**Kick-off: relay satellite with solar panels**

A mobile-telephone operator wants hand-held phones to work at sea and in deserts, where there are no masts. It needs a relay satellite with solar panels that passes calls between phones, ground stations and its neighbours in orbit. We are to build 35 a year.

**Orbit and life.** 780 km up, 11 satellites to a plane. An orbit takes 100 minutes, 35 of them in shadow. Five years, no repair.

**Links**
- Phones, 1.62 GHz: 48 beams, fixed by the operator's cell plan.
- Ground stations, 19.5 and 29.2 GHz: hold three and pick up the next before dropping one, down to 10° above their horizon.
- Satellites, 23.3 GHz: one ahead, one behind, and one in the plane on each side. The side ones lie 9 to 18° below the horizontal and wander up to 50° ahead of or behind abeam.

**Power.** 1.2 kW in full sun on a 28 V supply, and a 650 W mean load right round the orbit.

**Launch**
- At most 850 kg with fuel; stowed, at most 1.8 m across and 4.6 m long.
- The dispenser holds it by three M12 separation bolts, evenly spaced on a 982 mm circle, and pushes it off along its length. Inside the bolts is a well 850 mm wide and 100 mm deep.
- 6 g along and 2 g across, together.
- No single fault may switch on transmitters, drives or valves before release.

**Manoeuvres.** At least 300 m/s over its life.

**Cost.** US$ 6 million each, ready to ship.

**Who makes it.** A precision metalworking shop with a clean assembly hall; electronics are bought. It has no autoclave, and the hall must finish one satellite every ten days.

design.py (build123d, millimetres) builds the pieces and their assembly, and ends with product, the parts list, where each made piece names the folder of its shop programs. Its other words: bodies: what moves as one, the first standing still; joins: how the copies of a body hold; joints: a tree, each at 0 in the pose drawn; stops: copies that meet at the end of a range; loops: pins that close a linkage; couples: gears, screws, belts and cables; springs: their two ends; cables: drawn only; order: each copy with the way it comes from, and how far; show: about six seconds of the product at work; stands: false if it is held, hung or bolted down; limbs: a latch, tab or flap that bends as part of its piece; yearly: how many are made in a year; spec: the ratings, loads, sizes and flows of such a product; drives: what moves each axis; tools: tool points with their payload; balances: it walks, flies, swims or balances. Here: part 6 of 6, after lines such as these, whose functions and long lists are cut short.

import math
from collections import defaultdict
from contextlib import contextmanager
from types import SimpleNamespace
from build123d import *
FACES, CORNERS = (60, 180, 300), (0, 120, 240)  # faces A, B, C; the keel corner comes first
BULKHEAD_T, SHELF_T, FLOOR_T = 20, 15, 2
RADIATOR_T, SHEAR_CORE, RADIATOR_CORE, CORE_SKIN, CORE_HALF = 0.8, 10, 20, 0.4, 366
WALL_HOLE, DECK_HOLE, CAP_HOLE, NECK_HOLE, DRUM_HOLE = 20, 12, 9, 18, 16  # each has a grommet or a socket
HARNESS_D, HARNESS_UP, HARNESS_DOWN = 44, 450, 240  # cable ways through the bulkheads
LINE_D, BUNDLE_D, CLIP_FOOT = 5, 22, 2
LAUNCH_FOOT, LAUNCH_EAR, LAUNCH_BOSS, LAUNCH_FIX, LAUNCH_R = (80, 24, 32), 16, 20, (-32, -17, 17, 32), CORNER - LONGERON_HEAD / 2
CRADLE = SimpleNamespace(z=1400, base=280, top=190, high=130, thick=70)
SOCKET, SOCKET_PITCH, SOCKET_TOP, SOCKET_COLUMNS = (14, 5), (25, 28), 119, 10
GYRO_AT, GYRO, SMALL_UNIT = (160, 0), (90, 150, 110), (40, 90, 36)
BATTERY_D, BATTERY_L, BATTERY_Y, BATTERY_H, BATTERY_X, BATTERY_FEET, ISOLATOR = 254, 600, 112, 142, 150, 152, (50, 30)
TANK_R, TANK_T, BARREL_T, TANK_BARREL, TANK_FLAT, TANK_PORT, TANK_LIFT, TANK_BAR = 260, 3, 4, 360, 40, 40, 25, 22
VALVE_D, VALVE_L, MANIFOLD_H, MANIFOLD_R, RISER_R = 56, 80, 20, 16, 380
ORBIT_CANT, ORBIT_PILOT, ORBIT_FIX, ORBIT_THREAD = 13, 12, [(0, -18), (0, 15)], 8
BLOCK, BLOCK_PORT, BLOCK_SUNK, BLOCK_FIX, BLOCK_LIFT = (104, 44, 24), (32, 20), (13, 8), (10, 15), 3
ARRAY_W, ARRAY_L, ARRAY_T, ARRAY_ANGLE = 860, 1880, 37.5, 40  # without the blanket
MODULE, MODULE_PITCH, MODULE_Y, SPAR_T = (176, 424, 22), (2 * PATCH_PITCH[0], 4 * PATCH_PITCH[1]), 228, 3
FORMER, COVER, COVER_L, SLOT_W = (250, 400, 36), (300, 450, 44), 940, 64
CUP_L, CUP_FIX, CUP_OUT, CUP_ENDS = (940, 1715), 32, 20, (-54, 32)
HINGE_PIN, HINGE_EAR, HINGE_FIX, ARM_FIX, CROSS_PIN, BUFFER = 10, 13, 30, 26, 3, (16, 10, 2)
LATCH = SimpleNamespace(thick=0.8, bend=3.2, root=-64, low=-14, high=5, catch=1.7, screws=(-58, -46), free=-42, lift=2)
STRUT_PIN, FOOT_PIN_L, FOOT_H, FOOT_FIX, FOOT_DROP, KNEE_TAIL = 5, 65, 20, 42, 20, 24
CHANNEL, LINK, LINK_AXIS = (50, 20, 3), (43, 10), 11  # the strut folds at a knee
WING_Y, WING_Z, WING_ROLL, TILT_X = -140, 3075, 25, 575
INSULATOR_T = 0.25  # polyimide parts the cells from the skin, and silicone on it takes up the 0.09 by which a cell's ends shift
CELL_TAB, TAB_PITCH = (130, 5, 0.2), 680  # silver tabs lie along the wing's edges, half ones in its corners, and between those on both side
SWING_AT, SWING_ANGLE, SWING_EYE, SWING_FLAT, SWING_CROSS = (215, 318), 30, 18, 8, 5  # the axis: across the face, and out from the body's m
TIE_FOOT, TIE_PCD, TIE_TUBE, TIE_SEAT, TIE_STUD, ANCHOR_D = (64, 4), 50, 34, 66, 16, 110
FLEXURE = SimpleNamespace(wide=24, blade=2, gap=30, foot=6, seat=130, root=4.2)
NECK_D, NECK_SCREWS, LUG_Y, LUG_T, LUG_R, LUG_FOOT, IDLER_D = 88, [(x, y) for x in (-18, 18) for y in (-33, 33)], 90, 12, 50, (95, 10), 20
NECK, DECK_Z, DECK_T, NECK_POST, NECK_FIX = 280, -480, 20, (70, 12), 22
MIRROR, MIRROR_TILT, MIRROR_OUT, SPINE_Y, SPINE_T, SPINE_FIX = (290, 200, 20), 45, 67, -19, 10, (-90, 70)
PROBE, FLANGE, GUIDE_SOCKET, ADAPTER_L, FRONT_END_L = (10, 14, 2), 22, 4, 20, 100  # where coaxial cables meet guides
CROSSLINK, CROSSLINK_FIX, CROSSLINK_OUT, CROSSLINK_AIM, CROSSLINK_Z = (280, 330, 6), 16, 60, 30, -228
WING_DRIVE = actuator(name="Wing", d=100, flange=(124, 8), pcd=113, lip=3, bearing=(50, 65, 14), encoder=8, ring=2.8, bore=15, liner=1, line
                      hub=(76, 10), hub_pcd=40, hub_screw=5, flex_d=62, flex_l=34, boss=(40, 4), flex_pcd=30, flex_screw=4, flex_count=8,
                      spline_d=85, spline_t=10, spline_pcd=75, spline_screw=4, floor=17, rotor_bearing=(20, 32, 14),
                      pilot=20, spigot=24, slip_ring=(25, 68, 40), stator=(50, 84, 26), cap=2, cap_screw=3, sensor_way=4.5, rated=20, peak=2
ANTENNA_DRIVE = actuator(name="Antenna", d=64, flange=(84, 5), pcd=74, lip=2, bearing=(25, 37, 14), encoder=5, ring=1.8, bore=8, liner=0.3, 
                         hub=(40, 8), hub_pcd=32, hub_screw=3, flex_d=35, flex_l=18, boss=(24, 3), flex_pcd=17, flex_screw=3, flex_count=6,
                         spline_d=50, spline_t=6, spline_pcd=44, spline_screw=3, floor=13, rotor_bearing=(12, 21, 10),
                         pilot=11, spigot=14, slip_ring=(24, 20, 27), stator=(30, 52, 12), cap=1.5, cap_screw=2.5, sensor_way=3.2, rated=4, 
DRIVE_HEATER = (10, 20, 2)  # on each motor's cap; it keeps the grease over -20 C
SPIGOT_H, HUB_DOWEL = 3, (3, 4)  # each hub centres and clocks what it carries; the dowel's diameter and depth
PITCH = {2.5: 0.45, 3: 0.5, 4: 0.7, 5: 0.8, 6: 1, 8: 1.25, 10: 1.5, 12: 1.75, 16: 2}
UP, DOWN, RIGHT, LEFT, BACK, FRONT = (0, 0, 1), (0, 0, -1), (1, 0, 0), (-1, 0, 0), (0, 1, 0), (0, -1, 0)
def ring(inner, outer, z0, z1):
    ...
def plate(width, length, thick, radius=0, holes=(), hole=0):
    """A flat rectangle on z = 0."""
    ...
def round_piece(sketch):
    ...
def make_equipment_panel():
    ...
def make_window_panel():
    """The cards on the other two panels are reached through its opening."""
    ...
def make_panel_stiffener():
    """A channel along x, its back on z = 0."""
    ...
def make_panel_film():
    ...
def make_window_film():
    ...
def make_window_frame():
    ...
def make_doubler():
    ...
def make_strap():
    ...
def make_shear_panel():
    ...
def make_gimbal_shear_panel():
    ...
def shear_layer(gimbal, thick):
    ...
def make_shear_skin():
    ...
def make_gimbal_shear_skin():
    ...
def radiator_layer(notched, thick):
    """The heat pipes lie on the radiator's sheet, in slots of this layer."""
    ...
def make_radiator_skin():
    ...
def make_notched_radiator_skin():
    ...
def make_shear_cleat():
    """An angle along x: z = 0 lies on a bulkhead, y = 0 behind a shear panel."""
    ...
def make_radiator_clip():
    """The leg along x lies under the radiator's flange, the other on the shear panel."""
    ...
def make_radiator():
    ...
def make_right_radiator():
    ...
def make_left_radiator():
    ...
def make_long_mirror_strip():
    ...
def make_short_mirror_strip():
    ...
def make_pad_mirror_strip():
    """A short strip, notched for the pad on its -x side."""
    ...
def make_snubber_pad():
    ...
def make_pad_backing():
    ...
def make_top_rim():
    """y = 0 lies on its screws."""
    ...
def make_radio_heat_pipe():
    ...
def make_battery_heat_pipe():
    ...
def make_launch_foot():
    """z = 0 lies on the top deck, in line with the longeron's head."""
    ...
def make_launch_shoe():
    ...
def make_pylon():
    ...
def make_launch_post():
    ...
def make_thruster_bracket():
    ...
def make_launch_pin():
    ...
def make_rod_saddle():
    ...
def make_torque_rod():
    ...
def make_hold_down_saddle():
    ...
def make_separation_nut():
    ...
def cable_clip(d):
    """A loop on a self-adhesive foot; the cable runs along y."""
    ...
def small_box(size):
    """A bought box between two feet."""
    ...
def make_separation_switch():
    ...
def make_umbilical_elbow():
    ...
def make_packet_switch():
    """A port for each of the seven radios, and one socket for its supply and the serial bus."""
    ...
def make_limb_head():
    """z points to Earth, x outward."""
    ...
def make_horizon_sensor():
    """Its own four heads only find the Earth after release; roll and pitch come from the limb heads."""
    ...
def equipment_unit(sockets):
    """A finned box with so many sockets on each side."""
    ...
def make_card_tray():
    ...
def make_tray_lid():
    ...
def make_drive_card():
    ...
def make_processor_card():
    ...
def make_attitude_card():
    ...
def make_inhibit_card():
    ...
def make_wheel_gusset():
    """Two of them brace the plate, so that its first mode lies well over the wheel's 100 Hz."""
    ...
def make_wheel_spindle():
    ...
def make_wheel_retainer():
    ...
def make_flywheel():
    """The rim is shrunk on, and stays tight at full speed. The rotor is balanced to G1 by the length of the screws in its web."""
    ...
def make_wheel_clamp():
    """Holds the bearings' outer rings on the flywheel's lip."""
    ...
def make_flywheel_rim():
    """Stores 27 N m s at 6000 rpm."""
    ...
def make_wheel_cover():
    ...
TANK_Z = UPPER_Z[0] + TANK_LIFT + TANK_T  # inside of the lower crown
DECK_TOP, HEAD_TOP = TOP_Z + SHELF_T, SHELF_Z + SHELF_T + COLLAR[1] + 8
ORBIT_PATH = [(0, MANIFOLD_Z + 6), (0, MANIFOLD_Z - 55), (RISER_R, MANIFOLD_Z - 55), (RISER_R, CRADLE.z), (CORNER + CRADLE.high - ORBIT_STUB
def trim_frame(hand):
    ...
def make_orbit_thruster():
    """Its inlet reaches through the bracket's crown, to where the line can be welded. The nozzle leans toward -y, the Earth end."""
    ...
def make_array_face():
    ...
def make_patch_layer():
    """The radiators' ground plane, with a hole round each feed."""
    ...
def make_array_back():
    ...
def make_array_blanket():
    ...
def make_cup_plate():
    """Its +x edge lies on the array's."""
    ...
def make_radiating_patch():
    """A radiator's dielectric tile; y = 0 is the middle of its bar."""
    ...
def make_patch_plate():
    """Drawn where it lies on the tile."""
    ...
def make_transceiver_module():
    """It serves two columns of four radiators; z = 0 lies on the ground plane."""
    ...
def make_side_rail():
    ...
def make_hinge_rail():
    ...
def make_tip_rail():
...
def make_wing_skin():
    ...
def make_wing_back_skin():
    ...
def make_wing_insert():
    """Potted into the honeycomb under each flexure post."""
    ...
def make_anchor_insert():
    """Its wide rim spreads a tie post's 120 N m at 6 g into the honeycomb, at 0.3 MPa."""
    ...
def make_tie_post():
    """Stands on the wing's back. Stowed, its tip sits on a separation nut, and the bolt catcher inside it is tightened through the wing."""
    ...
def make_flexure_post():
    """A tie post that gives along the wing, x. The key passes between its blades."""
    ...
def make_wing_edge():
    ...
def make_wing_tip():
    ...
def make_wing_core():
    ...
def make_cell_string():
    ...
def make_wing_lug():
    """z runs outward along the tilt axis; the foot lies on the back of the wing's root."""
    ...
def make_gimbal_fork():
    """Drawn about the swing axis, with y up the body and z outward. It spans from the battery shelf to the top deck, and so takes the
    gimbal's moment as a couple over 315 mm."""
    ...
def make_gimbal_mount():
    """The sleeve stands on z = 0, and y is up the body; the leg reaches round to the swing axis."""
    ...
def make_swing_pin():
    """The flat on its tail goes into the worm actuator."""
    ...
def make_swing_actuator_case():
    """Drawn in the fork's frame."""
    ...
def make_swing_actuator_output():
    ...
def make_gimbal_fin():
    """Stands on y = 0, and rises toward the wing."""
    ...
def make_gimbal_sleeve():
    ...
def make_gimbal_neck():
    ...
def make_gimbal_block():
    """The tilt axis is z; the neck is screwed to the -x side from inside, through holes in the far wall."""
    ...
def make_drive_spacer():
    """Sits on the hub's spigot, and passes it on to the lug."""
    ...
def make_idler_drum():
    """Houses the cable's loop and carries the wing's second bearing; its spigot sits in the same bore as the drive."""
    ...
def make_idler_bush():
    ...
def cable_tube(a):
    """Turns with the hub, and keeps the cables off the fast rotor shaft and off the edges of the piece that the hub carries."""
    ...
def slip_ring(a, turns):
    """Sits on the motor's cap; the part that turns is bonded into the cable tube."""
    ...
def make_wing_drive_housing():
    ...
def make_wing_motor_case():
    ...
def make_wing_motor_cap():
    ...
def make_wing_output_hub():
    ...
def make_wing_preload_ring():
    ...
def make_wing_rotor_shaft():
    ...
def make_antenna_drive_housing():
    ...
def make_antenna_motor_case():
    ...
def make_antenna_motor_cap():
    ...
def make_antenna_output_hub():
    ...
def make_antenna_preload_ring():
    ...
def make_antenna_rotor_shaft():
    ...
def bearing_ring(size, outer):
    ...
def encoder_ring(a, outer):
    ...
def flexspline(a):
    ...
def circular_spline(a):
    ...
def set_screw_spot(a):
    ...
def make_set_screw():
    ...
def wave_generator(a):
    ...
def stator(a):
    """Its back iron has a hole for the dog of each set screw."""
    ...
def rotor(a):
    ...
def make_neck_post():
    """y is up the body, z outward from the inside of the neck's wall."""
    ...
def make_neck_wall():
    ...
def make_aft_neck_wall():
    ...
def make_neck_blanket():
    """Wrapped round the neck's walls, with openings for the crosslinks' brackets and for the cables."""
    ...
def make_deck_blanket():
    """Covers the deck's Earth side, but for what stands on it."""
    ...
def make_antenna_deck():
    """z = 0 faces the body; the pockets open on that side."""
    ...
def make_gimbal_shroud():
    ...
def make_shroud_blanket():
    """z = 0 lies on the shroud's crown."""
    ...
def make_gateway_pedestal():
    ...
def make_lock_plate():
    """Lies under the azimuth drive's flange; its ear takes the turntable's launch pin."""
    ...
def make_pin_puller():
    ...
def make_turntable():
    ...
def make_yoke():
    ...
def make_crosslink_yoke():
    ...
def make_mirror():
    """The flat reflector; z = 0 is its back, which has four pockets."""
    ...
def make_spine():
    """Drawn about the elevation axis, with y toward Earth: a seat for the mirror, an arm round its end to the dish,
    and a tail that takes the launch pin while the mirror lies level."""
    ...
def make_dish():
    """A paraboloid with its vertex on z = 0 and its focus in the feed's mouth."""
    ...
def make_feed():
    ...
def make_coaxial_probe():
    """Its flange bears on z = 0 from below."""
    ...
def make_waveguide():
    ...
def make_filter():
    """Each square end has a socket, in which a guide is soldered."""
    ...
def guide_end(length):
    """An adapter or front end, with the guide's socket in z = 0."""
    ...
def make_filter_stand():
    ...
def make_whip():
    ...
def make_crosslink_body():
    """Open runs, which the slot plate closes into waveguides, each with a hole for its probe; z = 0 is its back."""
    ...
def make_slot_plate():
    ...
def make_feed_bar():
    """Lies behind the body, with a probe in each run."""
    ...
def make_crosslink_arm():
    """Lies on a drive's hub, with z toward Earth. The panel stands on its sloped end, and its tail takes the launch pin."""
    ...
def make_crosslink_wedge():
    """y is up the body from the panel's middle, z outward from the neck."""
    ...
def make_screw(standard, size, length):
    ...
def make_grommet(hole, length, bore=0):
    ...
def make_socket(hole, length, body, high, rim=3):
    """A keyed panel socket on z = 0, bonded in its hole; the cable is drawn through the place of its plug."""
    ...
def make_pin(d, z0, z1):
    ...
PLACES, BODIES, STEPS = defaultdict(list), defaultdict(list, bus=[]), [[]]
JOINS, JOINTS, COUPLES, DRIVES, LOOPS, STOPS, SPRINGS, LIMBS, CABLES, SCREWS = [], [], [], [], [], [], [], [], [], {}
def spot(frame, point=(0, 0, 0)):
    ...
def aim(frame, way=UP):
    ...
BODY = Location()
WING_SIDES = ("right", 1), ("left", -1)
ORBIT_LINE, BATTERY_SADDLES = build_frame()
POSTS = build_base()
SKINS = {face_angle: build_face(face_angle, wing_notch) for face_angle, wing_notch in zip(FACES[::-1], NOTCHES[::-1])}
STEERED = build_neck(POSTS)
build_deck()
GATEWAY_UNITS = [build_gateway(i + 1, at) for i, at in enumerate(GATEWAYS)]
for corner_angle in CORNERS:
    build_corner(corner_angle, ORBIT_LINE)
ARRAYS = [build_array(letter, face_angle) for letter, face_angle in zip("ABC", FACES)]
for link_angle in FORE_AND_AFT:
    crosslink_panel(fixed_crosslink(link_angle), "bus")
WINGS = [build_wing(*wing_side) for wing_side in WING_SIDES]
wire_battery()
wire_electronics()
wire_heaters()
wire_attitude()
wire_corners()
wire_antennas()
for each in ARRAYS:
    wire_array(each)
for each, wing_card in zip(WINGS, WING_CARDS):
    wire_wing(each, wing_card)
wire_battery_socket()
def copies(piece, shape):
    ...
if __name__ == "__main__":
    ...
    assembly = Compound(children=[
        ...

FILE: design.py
        *copies("Wheel gusset", make_wheel_gusset()),  # Wheel gusset
        *copies("Wheel clamp", make_wheel_clamp()),  # Wheel clamp
        *copies("Launch foot", make_launch_foot()),  # Launch foot
        *copies("Motor grommet", make_grommet(CAP_HOLE, 1.5)),  # Motor grommet
        *copies("Wheel spindle", make_wheel_spindle()),  # Wheel spindle
        *copies("Wheel stator", round_piece(ring(28, 47, 30, 44))),  # Wheel stator
        *copies("Flywheel", make_flywheel()),  # Flywheel
        *copies("Flywheel rim", make_flywheel_rim()),  # Flywheel rim
        *copies("Antenna output bearing outer", bearing_ring(ANTENNA_DRIVE.bearing, True)),  # Antenna output bearing outer
        *copies("Antenna output bearing inner", bearing_ring(ANTENNA_DRIVE.bearing, False)),  # Antenna output bearing inner
        *copies("Wheel magnet ring", round_piece(ring(48, 58, 31, 46))),  # Wheel magnet ring
        *copies("Wheel retainer", make_wheel_retainer()),  # Wheel retainer
        *copies("Wheel cover", make_wheel_cover()),  # Wheel cover
        *copies("Gyro package", small_box(GYRO)),  # Gyro package
        *copies("Packet switch", make_packet_switch()),  # Packet switch
        *copies("Neck post", make_neck_post()),  # Neck post
        *copies("Shear panel", make_shear_panel()),  # Shear panel
        *copies("Shear cleat", make_shear_cleat()),  # Shear cleat
        *copies("Shear core", shear_layer(False, SHEAR_CORE)),  # Shear core
        *copies("Gimbal shear core", shear_layer(True, SHEAR_CORE)),  # Gimbal shear core
        *copies("Shear skin", make_shear_skin()),  # Shear skin
        *copies("Gimbal shear skin", make_gimbal_shear_skin()),  # Gimbal shear skin
        *copies("Radiator core", radiator_layer(False, RADIATOR_CORE)),  # Radiator core
        *copies("Notched radiator core", radiator_layer(True, RADIATOR_CORE)),  # Notched radiator core
        *copies("Radiator skin", make_radiator_skin()),  # Radiator skin
        *copies("Notched radiator skin", make_notched_radiator_skin()),  # Notched radiator skin
        *copies("Radiator clip", make_radiator_clip()),  # Radiator clip
        *copies("Gimbal shear panel", make_gimbal_shear_panel()),  # Gimbal shear panel
        *copies("Right radiator", make_right_radiator()),  # Right radiator
        *copies("Radio heat pipe", make_radio_heat_pipe()),  # Radio heat pipe
        *copies("Battery heat pipe", make_battery_heat_pipe()),  # Battery heat pipe
        *copies("Long mirror strip", make_long_mirror_strip()),  # Long mirror strip
        *copies("Short mirror strip", make_short_mirror_strip()),  # Short mirror strip
        *copies("Snubber pad", make_snubber_pad()),  # Snubber pad
        *copies("Pad mirror strip", make_pad_mirror_strip()),  # Pad mirror strip
        *copies("Pad backing", make_pad_backing()),  # Pad backing
        *copies("Top rim", make_top_rim()),  # Top rim
        *copies("Panel stiffener", make_panel_stiffener()),  # Panel stiffener
        *copies("Window panel", make_window_panel()),  # Window panel
        *copies("Channeliser", equipment_unit(4)),  # Channeliser
        *copies("Ka transceiver", equipment_unit(6)),  # Ka transceiver
        *copies("Window film", make_window_film()),  # Window film
        *copies("Window frame", make_window_frame()),  # Window frame
        *copies("Doubler", make_doubler()),  # Doubler
        *copies("Strap", make_strap()),  # Strap
        *copies("Radiator", make_radiator()),  # Radiator
        *copies("Equipment panel", make_equipment_panel()),  # Equipment panel
        *copies("Card tray", make_card_tray()),  # Card tray
        *copies("Drive card", make_drive_card()),  # Drive card
        *copies("Inhibit card", make_inhibit_card()),  # Inhibit card
        *copies("Processor card", make_processor_card()),  # Processor card
        *copies("Tray lid", make_tray_lid()),  # Tray lid
        *copies("Attitude card", make_attitude_card()),  # Attitude card
        *copies("Panel film", make_panel_film()),  # Panel film
        *copies("Left radiator", make_left_radiator()),  # Left radiator
        *copies("Power unit", equipment_unit(3 * SOCKET_COLUMNS)),  # Power unit
        *copies("Neck wall", make_neck_wall()),  # Neck wall
        *copies("Aft neck wall", make_aft_neck_wall()),  # Aft neck wall
        *copies("Crosslink wedge", make_crosslink_wedge()),  # Crosslink wedge
        *copies("Yoke", make_yoke()),  # Yoke
        *copies("Crosslink yoke", make_crosslink_yoke()),  # Crosslink yoke
        *copies("Antenna drive housing", make_antenna_drive_housing()),  # Antenna drive housing
        *copies("Antenna output hub", make_antenna_output_hub()),  # Antenna output hub
        *copies("Antenna encoder head", encoder_ring(ANTENNA_DRIVE, True)),  # Antenna encoder head
        *copies("Antenna encoder ring", encoder_ring(ANTENNA_DRIVE, False)),  # Antenna encoder ring
        *copies("Antenna preload ring", make_antenna_preload_ring()),  # Antenna preload ring
        *copies("Antenna flexspline", flexspline(ANTENNA_DRIVE)),  # Antenna flexspline
        *copies("Antenna circular spline", circular_spline(ANTENNA_DRIVE)),  # Antenna circular spline
        *copies("Antenna motor case", make_antenna_motor_case()),  # Antenna motor case
        *copies("Antenna rotor bearing outer", bearing_ring(ANTENNA_DRIVE.rotor_bearing, True)),  # Antenna rotor bearing outer
        *copies("Antenna rotor bearing inner", bearing_ring(ANTENNA_DRIVE.rotor_bearing, False)),  # Antenna rotor bearing inner
        *copies("Antenna rotor shaft", make_antenna_rotor_shaft()),  # Antenna rotor shaft
        *copies("Antenna wave generator", wave_generator(ANTENNA_DRIVE)),  # Antenna wave generator
        *copies("Set screw", make_set_screw()),  # Set screw
        *copies("Hub dowel", make_pin(HUB_DOWEL[0], 0, 2 * HUB_DOWEL[1])),  # Hub dowel
        *copies("Motor socket", make_socket(CAP_HOLE, 1.5, 11, 9)),  # Motor socket
        *copies("Drive heater", plate(*DRIVE_HEATER)),  # Drive heater
        *copies("Antenna motor rotor", rotor(ANTENNA_DRIVE)),  # Antenna motor rotor
        *copies("Antenna motor stator", stator(ANTENNA_DRIVE)),  # Antenna motor stator
        *copies("Antenna motor cap", make_antenna_motor_cap()),  # Antenna motor cap
        *copies("Antenna cable tube", cable_tube(ANTENNA_DRIVE)),  # Antenna cable tube
        *copies("Antenna slip ring stator", slip_ring(ANTENNA_DRIVE, False)),  # Antenna slip ring stator
        *copies("Antenna slip ring rotor", slip_ring(ANTENNA_DRIVE, True)),  # Antenna slip ring rotor
        *copies("Pin puller", make_pin_puller()),  # Pin puller
        *copies("Lock plate", make_lock_plate()),  # Lock plate
        *copies("Crosslink arm", make_crosslink_arm()),  # Crosslink arm
        *copies("Crosslink body", make_crosslink_body()),  # Crosslink body
        *copies("Coaxial probe", make_coaxial_probe()),  # Coaxial probe
        *copies("Slot plate", make_slot_plate()),  # Slot plate
        *copies("Feed bar", make_feed_bar()),  # Feed bar
        *copies("Scanning feed bar", make_feed_bar()),  # Scanning feed bar
        *copies("Antenna deck", make_antenna_deck()),  # Antenna deck
        *copies("Gimbal shroud", make_gimbal_shroud()),  # Gimbal shroud
        *copies("Filter stand", make_filter_stand()),  # Filter stand
        *copies("Filter", make_filter()),  # Filter
        *copies("Waveguide", make_waveguide()),  # Waveguide
        *copies("Guide adapter", guide_end(ADAPTER_L)),  # Guide adapter
        *copies("Ka front end", guide_end(FRONT_END_L)),  # Ka front end
        *copies("Horizon sensor", make_horizon_sensor()),  # Horizon sensor
        *copies("Limb head", make_limb_head()),  # Limb head
        *copies("Neck blanket", make_neck_blanket()),  # Neck blanket
        *copies("Shroud blanket", make_shroud_blanket()),  # Shroud blanket
        *copies("Deck blanket", make_deck_blanket()),  # Deck blanket
        *copies("Command antenna", make_whip()),  # Command antenna
        *copies("Gateway pedestal", make_gateway_pedestal()),  # Gateway pedestal
        *copies("Turntable", make_turntable()),  # Turntable
        *copies("Mirror", make_mirror()),  # Mirror
        *copies("Feed", make_feed()),  # Feed
        *copies("Spine", make_spine()),  # Spine
        *copies("Dish", make_dish()),  # Dish
        *copies("Hold-down saddle", make_hold_down_saddle()),  # Hold-down saddle
        *copies("Separation nut", make_separation_nut()),  # Separation nut
        *copies("Line clip", cable_clip(LINE_D)),  # Line clip
        *copies("Bundle clip", cable_clip(BUNDLE_D)),  # Bundle clip
        *copies("Launch shoe", make_launch_shoe()),  # Launch shoe
        *copies("Pylon", make_pylon()),  # Pylon
        *copies("Launch post", make_launch_post()),  # Launch post
        *copies("Launch pin", make_launch_pin()),  # Launch pin
        *copies("Thruster bracket", make_thruster_bracket()),  # Thruster bracket
        *copies("Orbit thruster", make_orbit_thruster()),  # Orbit thruster
        *copies("Arming plug", small_box(SMALL_UNIT)),  # Arming plug
        *copies("Separation switch", make_separation_switch()),  # Separation switch
        *copies("Umbilical socket", make_socket(WALL_HOLE, SHELF_T, 16, LAUNCH_FOOT[2], 10)),  # Umbilical socket
        *copies("Umbilical elbow", make_umbilical_elbow()),  # Umbilical elbow
        *copies("Torque rod", make_torque_rod()),  # Torque rod
        *copies("Rod saddle", make_rod_saddle()),  # Rod saddle
        *copies("Hinge base", make_hinge_base()),  # Hinge base
        *copies("Hinge bush", make_hinge_bush()),  # Hinge bush
        *copies("Hinge buffer", plate(*BUFFER)),  # Hinge buffer
        *copies("Strut foot", make_strut_foot()),  # Strut foot
        *copies("Array face", make_array_face()),  # Array face
        *copies("Patch layer", make_patch_layer()),  # Patch layer
        *copies("Radiating patch", make_radiating_patch()),  # Radiating patch
        *copies("Patch plate", make_patch_plate()),  # Patch plate
        *copies("Side rail", make_side_rail()),  # Side rail
        *copies("Hinge rail", make_hinge_rail()),  # Hinge rail
        *copies("Tip rail", make_tip_rail()),  # Tip rail
        *copies("Array spar", make_array_spar()),  # Array spar
        *copies("Spar grommet", make_grommet(CAP_HOLE, SPAR_T)),  # Spar grommet
        *copies("Transceiver module", make_transceiver_module()),  # Transceiver module
        *copies("Array back", make_array_back()),  # Array back
        *copies("Array socket", make_socket(18, 3, 16, 10, 7)),  # Array socket

        *copies("Beam former", plate(*FORMER, 8)),  # Beam former
        *copies("Cup plate", make_cup_plate()),  # Cup plate
        *copies("Array blanket", make_array_blanket()),  # Array blanket
        *copies("Beam former cover", make_beam_former_cover()),  # Beam former cover
        *copies("Hinge arm", make_hinge_arm()),  # Hinge arm
        *copies("Hold-down cup", make_hold_down_cup()),  # Hold-down cup
        *copies("Bolt catcher", bolt_catcher(12, CUP_ENDS[1] - CUP_ENDS[0])),  # Bolt catcher
        *copies("Hinge spring", make_hinge_spring()),  # Hinge spring
        *copies("Hinge pin", make_hinge_pin()),  # Hinge pin
        *copies("Cross pin", make_pin(CROSS_PIN, 0, 24)),  # Cross pin
        *copies("Damper case", make_damper_case()),  # Damper case
        *copies("Damper rotor", make_damper_rotor()),  # Damper rotor
        *copies("Inner strut", make_inner_strut()),  # Inner strut
        *copies("Knee stop", make_knee_stop()),  # Knee stop
        *copies("Outer strut", make_outer_strut()),  # Outer strut
        *copies("Knee spring", make_knee_spring()),  # Knee spring
        *copies("Knee latch", make_knee_latch()),  # Knee latch
        *copies("Knee pin", make_pin(STRUT_PIN, 0, CHANNEL[0])),  # Knee pin
        *copies("Strut pin", make_pin(STRUT_PIN, 0, FOOT_PIN_L)),  # Strut pin
        *copies("Gimbal mount", make_gimbal_mount()),  # Gimbal mount
        *copies("Gimbal fork", make_gimbal_fork()),  # Gimbal fork
        *copies("Swing pin", make_swing_pin()),  # Swing pin
        *copies("Swing cross pin", make_pin(SWING_CROSS, 0, 2 * SWING_EYE)),  # Swing cross pin
        *copies("Swing actuator case", make_swing_actuator_case()),  # Swing actuator case
        *copies("Swing actuator output", make_swing_actuator_output()),  # Swing actuator output
        *copies("Gimbal sleeve", make_gimbal_sleeve()),  # Gimbal sleeve
        *copies("Wing drive housing", make_wing_drive_housing()),  # Wing drive housing
        *copies("Wing output bearing outer", bearing_ring(WING_DRIVE.bearing, True)),  # Wing output bearing outer
        *copies("Wing output bearing inner", bearing_ring(WING_DRIVE.bearing, False)),  # Wing output bearing inner
        *copies("Wing output hub", make_wing_output_hub()),  # Wing output hub
        *copies("Wing encoder head", encoder_ring(WING_DRIVE, True)),  # Wing encoder head
        *copies("Wing encoder ring", encoder_ring(WING_DRIVE, False)),  # Wing encoder ring
        *copies("Wing preload ring", make_wing_preload_ring()),  # Wing preload ring
        *copies("Wing flexspline", flexspline(WING_DRIVE)),  # Wing flexspline
        *copies("Wing circular spline", circular_spline(WING_DRIVE)),  # Wing circular spline
        *copies("Wing motor case", make_wing_motor_case()),  # Wing motor case
        *copies("Wing rotor bearing outer", bearing_ring(WING_DRIVE.rotor_bearing, True)),  # Wing rotor bearing outer
        *copies("Wing rotor bearing inner", bearing_ring(WING_DRIVE.rotor_bearing, False)),  # Wing rotor bearing inner
        *copies("Wing rotor shaft", make_wing_rotor_shaft()),  # Wing rotor shaft
        *copies("Wing wave generator", wave_generator(WING_DRIVE)),  # Wing wave generator
        *copies("Wing motor rotor", rotor(WING_DRIVE)),  # Wing motor rotor
        *copies("Wing motor stator", stator(WING_DRIVE)),  # Wing motor stator
        *copies("Wing motor cap", make_wing_motor_cap()),  # Wing motor cap
        *copies("Wing cable tube", cable_tube(WING_DRIVE)),  # Wing cable tube
        *copies("Wing slip ring stator", slip_ring(WING_DRIVE, False)),  # Wing slip ring stator
        *copies("Wing slip ring rotor", slip_ring(WING_DRIVE, True)),  # Wing slip ring rotor
        *copies("Gimbal neck", make_gimbal_neck()),  # Gimbal neck
        *copies("Neck grommet", make_grommet(NECK_HOLE, 14)),  # Neck grommet
        *copies("Gimbal block", make_gimbal_block()),  # Gimbal block
        *copies("Gimbal fin", make_gimbal_fin()),  # Gimbal fin
        *copies("Idler drum", make_idler_drum()),  # Idler drum
        *copies("Drum grommet", make_grommet(DRUM_HOLE, 5)),  # Drum grommet
        *copies("Drive spacer", make_drive_spacer()),  # Drive spacer
        *copies("Wing lug", make_wing_lug()),  # Wing lug
        *copies("Wing socket", make_socket(IDLER_D + 4, 8, 20, 14)),  # Wing socket
        *copies("Idler bush", make_idler_bush()),  # Idler bush
        *copies("Wing skin", make_wing_skin()),  # Wing skin
        *copies("Wing back skin", make_wing_back_skin()),  # Wing back skin
        *copies("Wing insert", make_wing_insert()),  # Wing insert
        *copies("Tie post", make_tie_post()),  # Tie post
        *copies("Flexure post", make_flexure_post()),  # Flexure post
        *copies("Anchor insert", make_anchor_insert()),  # Anchor insert
        *copies("Short bolt catcher", bolt_catcher(12, TIE_L - FLEXURE.seat, 20)),  # Short bolt catcher
        *copies("Wing insulator", wing_sheet(INSULATOR_T)),  # Wing insulator
        *copies("Wing bolt catcher", bolt_catcher(TIE_STUD, TIE_L - TIE_SEAT)),  # Wing bolt catcher
        *copies("Wing root", make_wing_root()),  # Wing root
        *copies("Wing core", make_wing_core()),  # Wing core
        *copies("Wing edge", make_wing_edge()),  # Wing edge
        *copies("Wing tip", make_wing_tip()),  # Wing tip
        *copies("Cell string", make_cell_string()),  # Cell string
        *copies("Cell tab", plate(*CELL_TAB)),  # Cell tab
        *copies("Corner tab", plate(CELL_TAB[0] / 2, *CELL_TAB[1:])),  # Corner tab
        *copies("Cap screw M3x10", make_screw("ISO4762", 3, 10)),  # Cap screw M3x10
        *copies("Cap screw M3x14", make_screw("ISO4762", 3, 14)),  # Cap screw M3x14
        *copies("Cap screw M3x16", make_screw("ISO4762", 3, 16)),  # Cap screw M3x16
        *copies("Cap screw M3x18", make_screw("ISO4762", 3, 18)),  # Cap screw M3x18
        *copies("Cap screw M3x25", make_screw("ISO4762", 3, 25)),  # Cap screw M3x25
        *copies("Cap screw M4x10", make_screw("ISO4762", 4, 10)),  # Cap screw M4x10
        *copies("Cap screw M4x12", make_screw("ISO4762", 4, 12)),  # Cap screw M4x12
        *copies("Cap screw M4x14", make_screw("ISO4762", 4, 14)),  # Cap screw M4x14
        *copies("Cap screw M4x16", make_screw("ISO4762", 4, 16)),  # Cap screw M4x16
        *copies("Cap screw M4x20", make_screw("ISO4762", 4, 20)),  # Cap screw M4x20
        *copies("Cap screw M4x25", make_screw("ISO4762", 4, 25)),  # Cap screw M4x25
        *copies("Cap screw M4x35", make_screw("ISO4762", 4, 35)),  # Cap screw M4x35
        *copies("Cap screw M4x50", make_screw("ISO4762", 4, 50)),  # Cap screw M4x50
        *copies("Cap screw M4x60", make_screw("ISO4762", 4, 60)),  # Cap screw M4x60
        *copies("Cap screw M5x8", make_screw("ISO4762", 5, 8)),  # Cap screw M5x8
        *copies("Cap screw M5x12", make_screw("ISO4762", 5, 12)),  # Cap screw M5x12
        *copies("Cap screw M5x16", make_screw("ISO4762", 5, 16)),  # Cap screw M5x16
        *copies("Cap screw M5x20", make_screw("ISO4762", 5, 20)),  # Cap screw M5x20
        *copies("Cap screw M5x25", make_screw("ISO4762", 5, 25)),  # Cap screw M5x25
        *copies("Cap screw M5x30", make_screw("ISO4762", 5, 30)),  # Cap screw M5x30
        *copies("Cap screw M5x40", make_screw("ISO4762", 5, 40)),  # Cap screw M5x40
        *copies("Cap screw M5x55", make_screw("ISO4762", 5, 55)),  # Cap screw M5x55
        *copies("Cap screw M5x100", make_screw("ISO4762", 5, 100)),  # Cap screw M5x100
        *copies("Cap screw M6x25", make_screw("ISO4762", 6, 25)),  # Cap screw M6x25
        *copies("Cap screw M6x30", make_screw("ISO4762", 6, 30)),  # Cap screw M6x30
        *copies("Cap screw M8x20", make_screw("ISO4762", 8, 20)),  # Cap screw M8x20
        *copies("Cap screw M8x35", make_screw("ISO4762", 8, 35)),  # Cap screw M8x35
        *copies("Cap screw M8x45", make_screw("ISO4762", 8, 45)),  # Cap screw M8x45
        *copies("Button screw M2.5x8", make_screw("ISO7380", 2.5, 8)),  # Button screw M2.5x8
        *copies("Button screw M3x4", make_screw("ISO7380", 3, 4)),  # Button screw M3x4
        *copies("Button screw M3x6", make_screw("ISO7380", 3, 6)),  # Button screw M3x6
        *copies("Button screw M3x8", make_screw("ISO7380", 3, 8)),  # Button screw M3x8
        *copies("Button screw M4x6", make_screw("ISO7380", 4, 6)),  # Button screw M4x6
        *copies("Button screw M4x10", make_screw("ISO7380", 4, 10)),  # Button screw M4x10
        *copies("Button screw M4x12", make_screw("ISO7380", 4, 12)),  # Button screw M4x12
        *copies("Button screw M4x14", make_screw("ISO7380", 4, 14)),  # Button screw M4x14
        *copies("Button screw M5x10", make_screw("ISO7380", 5, 10)),  # Button screw M5x10
        *copies("Button screw M5x16", make_screw("ISO7380", 5, 16)),  # Button screw M5x16
        *copies("Button screw M5x25", make_screw("ISO7380", 5, 25)),  # Button screw M5x25
    ])

AL, SHEET_AL, TI, STAINLESS = "aluminium 6061-T6", "aluminium 5052-H32", "titanium grade 2", "stainless steel 303"
BLACK, SILVER, GOLD, AMBER, WHITE, MIRROR_FILM = "#17171a paint", "aluminium", "#c9972c paint", "#b5651a paint", "#ecebe8 plastic", "#b9c3d6 plastic"
MADE = [
    (AL, BLACK, ["Lower keel longeron", "Lower longeron", "Upper keel longeron", "Upper longeron", "Equipment panel", "Window panel", "Window frame", "Doubler", "Strap",
                 "Shear panel", "Gimbal shear panel", "Snubber pad", "Pylon", "Launch post", "Middle bulkhead", "Base bulkhead"]),
    (AL, SILVER, ["Battery shelf", "Top deck", "Frame bar", "Splice plate", "Rod saddle", "Card tray", "Tray lid", "Battery cradle", "Battery clamp", "Hold-down saddle", "Wheel plate", "Flywheel", "Neck post",
                  "Panel stiffener", "Pad backing", "Top rim", "Battery saddle", "Wheel gusset", "Gimbal fork", "Wing insert", "Lock plate",
                  "Array face", "Patch layer", "Array spar", "Hold-down cup", "Hinge base", "Hinge arm", "Strut foot", "Inner strut", "Outer strut", "Knee stop",
                  "Wing lug", "Gimbal mount", "Gimbal sleeve", "Gimbal neck", "Gimbal block", "Drive spacer", "Idler drum",
                  "Wing drive housing", "Wing motor case", "Wing motor cap", "Antenna drive housing", "Antenna motor case", "Antenna motor cap",
                  "Gateway pedestal", "Turntable", "Yoke", "Spine", "Filter stand", "Crosslink yoke", "Crosslink arm", "Crosslink wedge"]),
    (AL, SILVER, ["Shear cleat", "Shear skin", "Gimbal shear skin", "Radiator skin", "Notched radiator skin", "Radiator clip", "Line bracket", "Long line bracket", "Anchor insert",
                  "Array back", "Cup plate", "Gimbal fin"]),
    ("aluminium 7075-T6", SILVER, ["Launch foot"]),
    (AL, "#cfc7ae paint", ["Mirror", "Dish"]),
    (AL, "#c2a878 paint", ["Crosslink body", "Slot plate"]),
    (AL, "#b9b44e paint", ["Launch shoe", "Thruster bracket"]),
    (AL, AMBER, ["Side rail", "Hinge rail", "Tip rail", "Wing edge", "Wing tip"]),
    (AL, GOLD, ["Antenna deck"]),
    (AL, "#2b2520 paint", ["Wing root", "Tie post", "Flexure post"]),
    (AL, "#4a3a2c paint", ["Wing skin", "Wing back skin"]),
    (SHEET_AL, BLACK, ["Radiator", "Right radiator", "Left radiator"]),
    (SHEET_AL, SILVER, ["Neck wall", "Aft neck wall", "Wheel cover"]),
    (SHEET_AL, GOLD, ["Gimbal shroud"]),
    (TI, "titanium", ["Tank dome", "Tank barrel", "Tank foot", "Tank head", "Tank skirt", "Tank vane", "Vane tie", "Gallery plug", "Manifold", "Fuel riser", "Orbit line",
                      "Fill line", "Gas line", "Fuel union", "Thruster block"]),
    (STAINLESS, "stainless steel", ["Launch pin", "Hinge pin", "Swing pin", "Wheel spindle", "Flywheel rim", "Wing output hub", "Wing rotor shaft", "Antenna output hub", "Antenna rotor shaft"]),
    ("stainless steel 304", "stainless steel", ["Wing preload ring", "Antenna preload ring", "Wheel retainer", "Wheel clamp"]),
    ("stainless spring steel 301", "stainless steel", ["Knee latch"]),
    (SHEET_AL, SILVER, ["Patch plate"]),
    ("phosphor bronze", "bronze", ["Hinge bush", "Idler bush", "Tank collar"]),
    ("copper", "copper", ["Feed", "Waveguide"]),
    ("PC", WHITE, ["Beam former cover"]),
    ("PPS-GF40", "#d6d2c6 plastic", ["Radiating patch"]),
    ("FR4", "green", ["Drive card", "Processor card", "Attitude card", "Inhibit card"]),
]
PIECES = {name: {"folder": name.lower().replace(" ", "_").replace("-", "_"), "material": material, "finish": finish} for material, finish, names in MADE for name in names}


def bought(name, what, grams, finish="steel", material="stainless steel 304", **more):
    PIECES[name] = {"bought": what, "grams": grams, "finish": finish, "material": material, **more}


def stub(d, length):
    return [{"male": True, "d": d, "pitch": PITCH[d], "from": [0, 0, 0], "to": [0, 0, -length]}]


bought("Battery", "nickel-hydrogen battery, 22 cells in one pressure vessel with both poles on one end, 28 V 50 Ah, with thermistors and heater on a keyed socket", 36000,
       threads=[{"male": False, "d": 10, "pitch": PITCH[10], "from": [0, 0, BATTERY_L / 2], "to": [0, 0, BATTERY_L / 2 - 14]}])
bought("Battery isolator", "sealed battery isolator 28 V with 80 A fuse, M10 stud", 190, BLACK, threads=stub(10, 12))
bought("Power unit", "power control unit 28 V 1500 W with charge regulator, ground input, fuses, two normally open monostable contactors in series (coils 280 ohms, mirror contacts), "
       "and valve, heater and deployment drivers", 18000, "#2a2a2e paint", AL)
bought("Channeliser", "L-band channeliser and modem 28 V 90 W", 13000, SILVER, AL)
bought("Ka transceiver", "Ka-band transceiver, two channels, 28 V 60 W", 10000, SILVER, AL)
bought("Transceiver module", "L-band transmit/receive module, eight channels with feed sockets, 28 V 12 W", 750, GOLD, AL)
bought("Beam former", "L-band beam forming network, 16 beams", 2800, SILVER, AL)
bought("Filter", "WR-34 dual-band waveguide filter, 19.5 and 29.2 GHz, with solder sockets", 160, "silver", "brass C260")
bought("Command antenna", "Ka-band omnidirectional antenna, M10 stud", 120, "gold", "brass C260", threads=stub(10, DECK_T))
bought("Gyro package", "three-axis gyro package 28 V 12 W", 2200, BLACK, AL)
bought("Magnetometer", "three-axis fluxgate magnetometer 28 V 1 W", 180, GOLD, AL)
bought("Horizon sensor", "infrared horizon sensor with four heads for finding the Earth and inputs for three limb heads, 28 V 4 W", 1100, "gold", AL)
bought("Limb head", "static infrared limb head, thermopile array, field 20 x 20 degrees", 130, "gold", AL)
bought("Packet switch", "packet switch, seven full-duplex LVDS ports of 200 Mbit/s, non-blocking, 28 V 8 W", 900, BLACK, AL)
bought("Torque rod", "magnetic torque rod 28 V 3 W, 30 A m2", 1900, "#d8d8d4 paint")
bought("Pin puller", "non-explosive pin puller 28 V 0.4 A, pin 4 x 12, M10 stud", 35, threads=stub(10, 12))
bought("Separation nut", "non-explosive separation nut M6 with shear cone, 28 V 3 A, M10 stud", 85, threads=stub(10, 10))
bought("Bolt catcher", "bolt catcher with retracting M6 bolt, M12 stud", 55, SILVER, threads=stub(12, 14))
bought("Wing bolt catcher", "bolt catcher with retracting M6 bolt, M16 stud", 65, SILVER, threads=stub(TIE_STUD, 14))
bought("Short bolt catcher", "bolt catcher 20 mm with short retracting M6 bolt, M12 stud", 35, SILVER, threads=stub(12, 14))
bought("Guide adapter", "WR-34 to coaxial end launch adapter with solder socket", 45, "gold", "brass C260")
bought("Ka front end", "Ka-band front end with diplexer, power and low-noise amplifiers, WR-34 solder socket, 28 V 15 W through its coaxial cable", 140, "gold", "brass C260")
bought("Feed bar", "23 GHz power divider with amplifiers and 30 probes, 28 V 15 W through its coaxial cable", 150, "gold", AL)
bought("Scanning feed bar", "23 GHz power divider with amplifiers, phase shifters for 6 degrees each way and 30 probes, 28 V 18 W through its coaxial cable", 190, "gold", AL)
bought("Coaxial probe", "Ka-band coaxial probe, 10 mm", 6, "gold", "brass C260")
bought("Line clip", "self-adhesive cable clip 5 mm", 1, WHITE, "PA6")
bought("Bundle clip", "self-adhesive cable clip 22 mm", 2, "#c9972c plastic", "PA6")
bought("Hinge buffer", "silicone buffer pad 16 x 10 x 2", 0.4, "black rubber", "silicone")
bought("Arming plug", "arming plug in its socket, two poles, 28 V 10 A", 140, "#c0301e paint", AL)
bought("Separation switch", "separation switch with plunger, two poles in parallel, 28 V 2 A", 120, BLACK, AL)
bought("Umbilical socket", "keyed in-flight separation socket, 20 mm, 12 ways of 7.5 A, parts along its axis", 25, SILVER, AL)
bought("Umbilical elbow", "right-angle feed-through connector, 16 mm, 12 ways of 7.5 A", 45, BLACK, AL)
bought("Latch valve", "hydrazine latch valve 28 V with filter, pressure sensor, fill branch, and heater with two thermostats", 700, "titanium", TI)
bought("Service valve", "hydrazine and gas fill and drain valve 22 bar with sealing cap and flange", 50, "titanium", TI)
bought("Valve heater", "sleeve heater 28 V 5 W with thermostat and thermal fuse", 3, AMBER, "silicone")
bought("Drive heater", "patch heater 28 V 3 W with thermostat and thermal fuse, 10 x 20", 1, AMBER, "silicone")
bought("Line clamp", "one-hole saddle clamp for a 9.5 mm line", 3)
bought("Tank heater", "polyimide foil heater 28 V 25 W with thermostat and thermal fuse", 45, AMBER, "PET")
bought("Block heater", "patch heater 28 V 3 W with thermostat and thermal fuse", 4, AMBER, "PET")
for heated, watts, grams in (("Riser", 4, 50), ("Orbit line", 3, 30), ("Fill line", 4, 45), ("Gas line", 2, 14)):
    bought(f"{heated} heater", f"heating tape 28 V {watts} W with thermostat and thermal fuse, under multilayer insulation tape", grams, GOLD, "silicone")
for half in ("Upper", "Lower"):
    bought(f"{half} tank blanket", "multilayer insulation, 15 layers, sewn to size", 330, GOLD, "fabric")
for blanket, outside, finish, grams in (("Array blanket", "white glass cloth", WHITE, 750), ("Neck blanket", "aluminised polyimide", "silver", 400), ("Deck blanket", "amber polyimide", GOLD, 110),
                                        ("Shroud blanket", "amber polyimide", GOLD, 35), ("Valve hood", "amber polyimide", GOLD, 2)):
    bought(blanket, f"multilayer insulation, 15 layers under {outside}, vented and earthed, sewn to size for the {blanket.split()[0].lower()}", grams, finish, "fabric")
for film, grams in (("Long mirror strip", 78), ("Short mirror strip", 62), ("Pad mirror strip", 60), ("Panel film", 740), ("Window film", 570)):
    bought(film, f"self-adhesive silvered FEP mirror tape 0.25 mm, acrylic adhesive on its metal back, absorptance 0.09, emittance 0.85, cut to size as {film.lower()}", grams, MIRROR_FILM, "silvered FEP")
bought("Insulating washer", "glass-epoxy insulating washer 5.3 x 10 x 3", 0.3, "#b9b44e plastic", "phenolic laminate")
bought("Trim thruster", "hydrazine thruster 1 N with valve, heaters and titanium inlet, 28 V 8 W", 195, "steel", TI)
bought("Orbit thruster", f"electrothermal hydrazine thruster 0.4 N with heated valve, nozzle canted {ORBIT_CANT} degrees, 28 V 500 W", 870, "steel", TI,
       threads=[{"male": False, "d": 5, "pitch": PITCH[5], "from": [x, y, 0], "to": [x, y, ORBIT_THREAD]} for x, y in ORBIT_FIX])
bought("Radio heat pipe", "ammonia heat pipe 12 x 1310, flattened to 15 x 6 and bent", 230, SILVER, AL)
bought("Battery heat pipe", "ammonia heat pipe 12 x 520, flattened to 15 x 6 and bent", 90, SILVER, AL)
bought("Swing actuator case", "self-locking worm gear actuator 28 V 8 W 20 N m with end switches", 480, SILVER, AL)
bought("Swing actuator output", "self-locking worm gear actuator 28 V 8 W 20 N m with end switches", 90)
bought("Set screw", "dog point set screw ISO 4028 M3 x 5", 0.2, threads=stub(3, 4))
for socket, what, grams in (("Motor", "9 mm, 7 ways", 3), ("Array", "18 mm, power and coaxial", 14), ("Wing", "24 mm, 2 x 20 A", 18)):
    bought(f"{socket} socket", f"keyed circular panel socket with screw lock, {what}", grams, SILVER, AL)
bought("Wheel stator", "frameless brushless motor 58 mm, 28 V 40 W 0.05 N m", 130, "copper")
bought("Wheel magnet ring", "frameless brushless motor 58 mm, 28 V 40 W 0.05 N m", 90)
bought("Hinge spring", "torsion spring 4 x 26, 12 coils, free at 60 degrees beyond open", 110, material="stainless spring steel 301")
bought("Knee spring", "torsion spring 1.5 x 10, 19 coils, free at 60 degrees beyond straight", 9, material="stainless spring steel 301")
bought("Damper case", "viscous rotary damper 26 mm, 5 N m, with end switch", 40)
bought("Damper rotor", "viscous rotary damper 26 mm, 5 N m, with end switch", 14)
for grommet, hole, grams in (("Wall", WALL_HOLE, 0.8), ("Deck", DECK_HOLE, 0.7), ("Motor", CAP_HOLE, 0.1), ("Line", DECK_HOLE, 0.6), ("Harness", HARNESS_D, 2.8),
                             ("Spar", CAP_HOLE, 0.15), ("Neck", NECK_HOLE, 1), ("Drum", DRUM_HOLE, 0.4)):
    bought(f"{grommet} grommet", f"push-in cable grommet for a {hole} mm hole", grams, "black rubber", "silicone")
bought("Wing core", "aluminium honeycomb 20 mm, 32 kg/m3, cut to size", 2350, SILVER, SHEET_AL)
for core, deep, grams in (("Shear core", SHEAR_CORE, 280), ("Gimbal shear core", SHEAR_CORE, 260), ("Radiator core", RADIATOR_CORE, 560), ("Notched radiator core", RADIATOR_CORE, 500)):
    bought(core, f"perforated aluminium honeycomb {deep} mm, 32 kg/m3, cut to size as {core.lower()}", grams, SILVER, SHEET_AL)
bought("Wing insulator", "polyimide insulating film 0.05 mm, 7 kV, under 0.2 mm of silicone adhesive, cut to size", 1050, "#4a3a2c plastic", "silicone")
bought("Cell string", "string of 55 gallium arsenide solar cells under glass with strain-relief loops and blocking diode, 45 V 0.7 A", 190, "#0e0b14 plastic", "glass")
bought("Cell tab", "silver-plated tabbing ribbon 5 x 0.2, cut to 130", 1.2, "silver", "copper")
bought("Corner tab", "silver-plated tabbing ribbon 5 x 0.2, cut to 65", 0.6, "silver", "copper")
for size, gear, pairs, motor, grams in ((WING_DRIVE, 25, ("71810", "71804"), "84 mm, 28 V 15 W 0.3 N m", (60, 50, 20, 16, 30, 20, 90, 210, 110, 620, 290)),
                                        (ANTENNA_DRIVE, 14, ("71805", "71801"), "52 mm, 28 V 5 W 0.06 N m", (24, 20, 8, 6, 8, 6, 18, 42, 26, 115, 50))):
    units = ([f"duplex angular contact ball bearing {pairs[0]} DB"] * 2 + [f"duplex angular contact ball bearing {pairs[1]} DB"] * 2 + [f"absolute ring encoder 360 degrees, 5 V analogue output, size {gear}"] * 2
             + [f"strain wave reducer set, size {gear}, 100:1"] * 3 + [f"frameless stepper motor 1.8 degrees, {motor}"] * 2)
    parts = ("output bearing outer", "output bearing inner", "rotor bearing outer", "rotor bearing inner", "encoder head", "encoder ring",
             "flexspline", "circular spline", "wave generator", "motor stator", "motor rotor")
    for part_name, unit_name, weight in zip(parts, units, grams):
        bought(f"{size.name} {part_name}", unit_name, weight, "copper" if "stator" in part_name else "black plastic" if "head" in part_name else "steel")
    bought(f"{size.name} cable tube", f"thin-wall polyamide tube {size.bore} x {size.liner}, cut to length", 6 if size is WING_DRIVE else 0.6, WHITE, "PA6")
    # A wing's 14 A take 16 ways a pole, at 44% of their rating; its tilt drive takes the other ten
    rings = "capsule slip ring, 42 ways of 2 A, gold on gold" if size is WING_DRIVE else "coaxial rotary joint to 40 GHz with a slip ring of 12 ways"
    bought(f"{size.name} slip ring stator", rings, 45 if size is WING_DRIVE else 30, SILVER, AL)
    bought(f"{size.name} slip ring rotor", rings, 25 if size is WING_DRIVE else 12, "gold", "brass C260")
    hub_r, hub_z = size.rotor_bearing[0] / 2, set_screw_spot(size)[2]
    PIECES[f"{size.name} wave generator"]["threads"] = [{"male": False, "d": 3, "pitch": PITCH[3], "from": [hub_r + 4, 0, hub_z], "to": [hub_r, 0, hub_z]}]
PIECES.update({name: {"bought": f"{standard} M{size}x{length}", "finish": "stainless steel"} for name, (standard, size, length) in SCREWS.items()})
PIECES.update({name: {"bought": f"ISO2338 {size}"} for name, size in (("Hub dowel", "3x8"), ("Cross pin", "3x24"), ("Swing cross pin", "5x36"), ("Knee pin", "5x50"), ("Strut pin", "5x65"))})


# The hydrazine's way: from the tank's outlet, through the open latch valve and the manifold, to the inlet of each thruster
OUTLETS = [spot(Rot(0, 0, angle) * Pos(0, -RISER_R, DECK_TOP + BLOCK_LIFT) * trim_frame(hand)) for angle in CORNERS for hand in (-1, 1)] + [spot(BODY, (0, -ORBIT_PATH[-1][0], CRADLE.z))]
FLOWS = [{"of": "hydrazine", "bar": TANK_BAR, "in": spot(BODY, (0, 0, TANK_Z)), "out": outlet, "bore": 4} for outlet in OUTLETS]


def pose(arrays, swing, orbit, tilt, azimuth, elevation, crosslink):
    """Both wings and all antennas of a kind move together."""
    return {**{f"array {letter}": arrays for letter in "ABC"}, "right wing orbit": orbit, "left wing orbit": -orbit,
            **{f"{word} wing {axis}": value for word, _ in WING_SIDES for axis, value in (("swing", swing), ("tilt", tilt))},
            **{f"gateway {i} azimuth": azimuth for i in range(1, 5)}, **{f"gateway {i} elevation": elevation for i in range(1, 5)},
            "right crosslink": crosslink, "left crosslink": -crosslink}


def folded(swing, tilt):
    """With the arrays shut, and the antennas where every lock's pin meets its hole."""
    return pose(-ARRAY_ANGLE, swing, -90 - WING_ROLL, tilt, 0, MIRROR_TILT, CROSSLINK_AIM)


product = {
    "name": "Iridium relay satellite",
    "yearly": 35,
    "pieces": PIECES,
    "bodies": dict(BODIES),
    "joins": JOINS,
    "joints": JOINTS,
    "loops": LOOPS,
    "stops": STOPS,
    "couples": COUPLES,
    "springs": SPRINGS,
    "limbs": LIMBS,
    "drives": DRIVES,  # rated for orbit, where a wing asks 3 N m to speed up; for launch it is tied down, and on the ground it opens in a sling
    # Source: 2 x 20 strings of 45 V 0.7 A reach the power unit through the gimbals' slip rings; it charges the 28 V 50 Ah battery.
    # The isolator on the battery's plus pole holds an 80 A fuse, and is open while the arming plug is out: nothing beyond it is live then.
    # A six-core cable joins the battery's socket to the power unit, which reads its thermistors and feeds its heater.
    # On the rocket the umbilical (2 x 3 ways, 10 A, and the serial bus) feeds the power unit's ground input, which runs the satellite and keeps the armed battery charged.
    # Always on, 28 V 7 A: seven processor cards (0.1 A each), the packet switch (0.3 A), the inhibit card (0.3 A), and the heaters of tank (2 x 25 W), lines (21 W), thruster blocks (9 W),
    #   service valves (10 W), front ends (15 W), latch valve and battery, each behind its thermostat. Every card has its own fuse, and its cable also holds the serial bus pair.
    #   Calls go from radio to radio through the packet switch, at 200 Mbit/s a port; each processor has a link to one radio, for signalling and routing tables only.
    # Behind the power unit's two contactors in series, one held closed by the arming plug and the other by the separation switch, over the inhibit card.
    # Each falls open as soon as its line does, and the card reads its mirror contact:
    #   drive rail, 28 V 10 A: seven drive cards with two L293D (0.6 A a phase) and two lock switches each; a ten-core cable to each stepper, its encoder, its heater (0.1 A) and its pin puller:
    #     wings 4 x 0.27 A a phase, gateways 8 and crosslinks 2 x 0.09 A; in orbit the motors' detent stands for brakes;
    #     the attitude card: three MOSFET half bridges and a shunt for the wheel (1.4 A, peak 2), two L293D for four torque rods (0.11 A), plugs for gyro, magnetometer (read while the rods are off) and horizon sensor, which feeds the limb heads;
    #   radio rail, 28 V 45 A: three channelisers (3.2 A), each with its array's beam former and 16 modules (7 A), and four Ka transceivers (2.1 A), which feed the front ends and feed bars;
    #   valve rail, 28 V 25 A, in pulses: latch valve, six trim thrusters (0.3 A), the orbit thruster (18 A), two swing actuators (0.3 A) and three lines of separation nuts, fired one by one.
    "cables": CABLES,
    "tools": [{"on": unit.reflector, "at": spot(unit.mirror, (0, 0, MIRROR[2])), "payload_kg": 0} for unit in GATEWAY_UNITS],  # each points a beam, and carries nothing
    "order": STEPS[0],
    "show": [{"move": {limb["name"]: LATCH.lift for limb in LIMBS}, "seconds": 0.1},
             {"move": folded(0, -70), "seconds": 1},
             {"move": folded(-SWING_ANGLE, -86), "seconds": 0.5},
             {"move": folded(-SWING_ANGLE, -90), "seconds": 0.2},  # stowed for launch
             {"move": folded(-SWING_ANGLE, -86), "seconds": 0.2},  # off the cones
             {"move": folded(0, -70), "seconds": 0.8},
             {"move": pose(0, 0, 0, 0, 0, 0, 0), "seconds": 1.4},
             {"move": {limb["name"]: 0 for limb in LIMBS}, "seconds": 0.1},
             {"move": {**pose(0, 0, 100, 25, 100, 40, 60), "wheel": 720}, "seconds": 1.5},
             {"move": {**pose(0, 0, -90, -25, -90, 15, -20), "wheel": 1440}, "seconds": 2},
             {"move": {**pose(0, 0, 0, 0, 0, 0, 0), "wheel": 2160}, "seconds": 1}],
    "stands": False,
    "balances": True,  # it orbits weightless, and holds its attitude with the wheel, the rods and the thrusters
    "spec": {"grams": 574000,  # dry: 689 kg at launch, less 115 kg of hydrazine
             "volts": 28, "watts": 1200, "flows": FLOWS,
             "hot": {copy: 30 for body in BODIES.values() for copy in body if " heater-" in copy},  # where their thermostats open
             "loads": [{"in": "Tank barrel-1", "bar": TANK_BAR}, *({"on": f"Launch foot-{i}", "newtons": 50000, "way": aim(BODY, DOWN)} for i in (1, 2, 3)),
                       {"on": "Launch shoe-1", "newtons": 6000, "way": aim(BODY, RIGHT)}]},  # on the trolley, against the 320 kg above the splices at 2 g
}
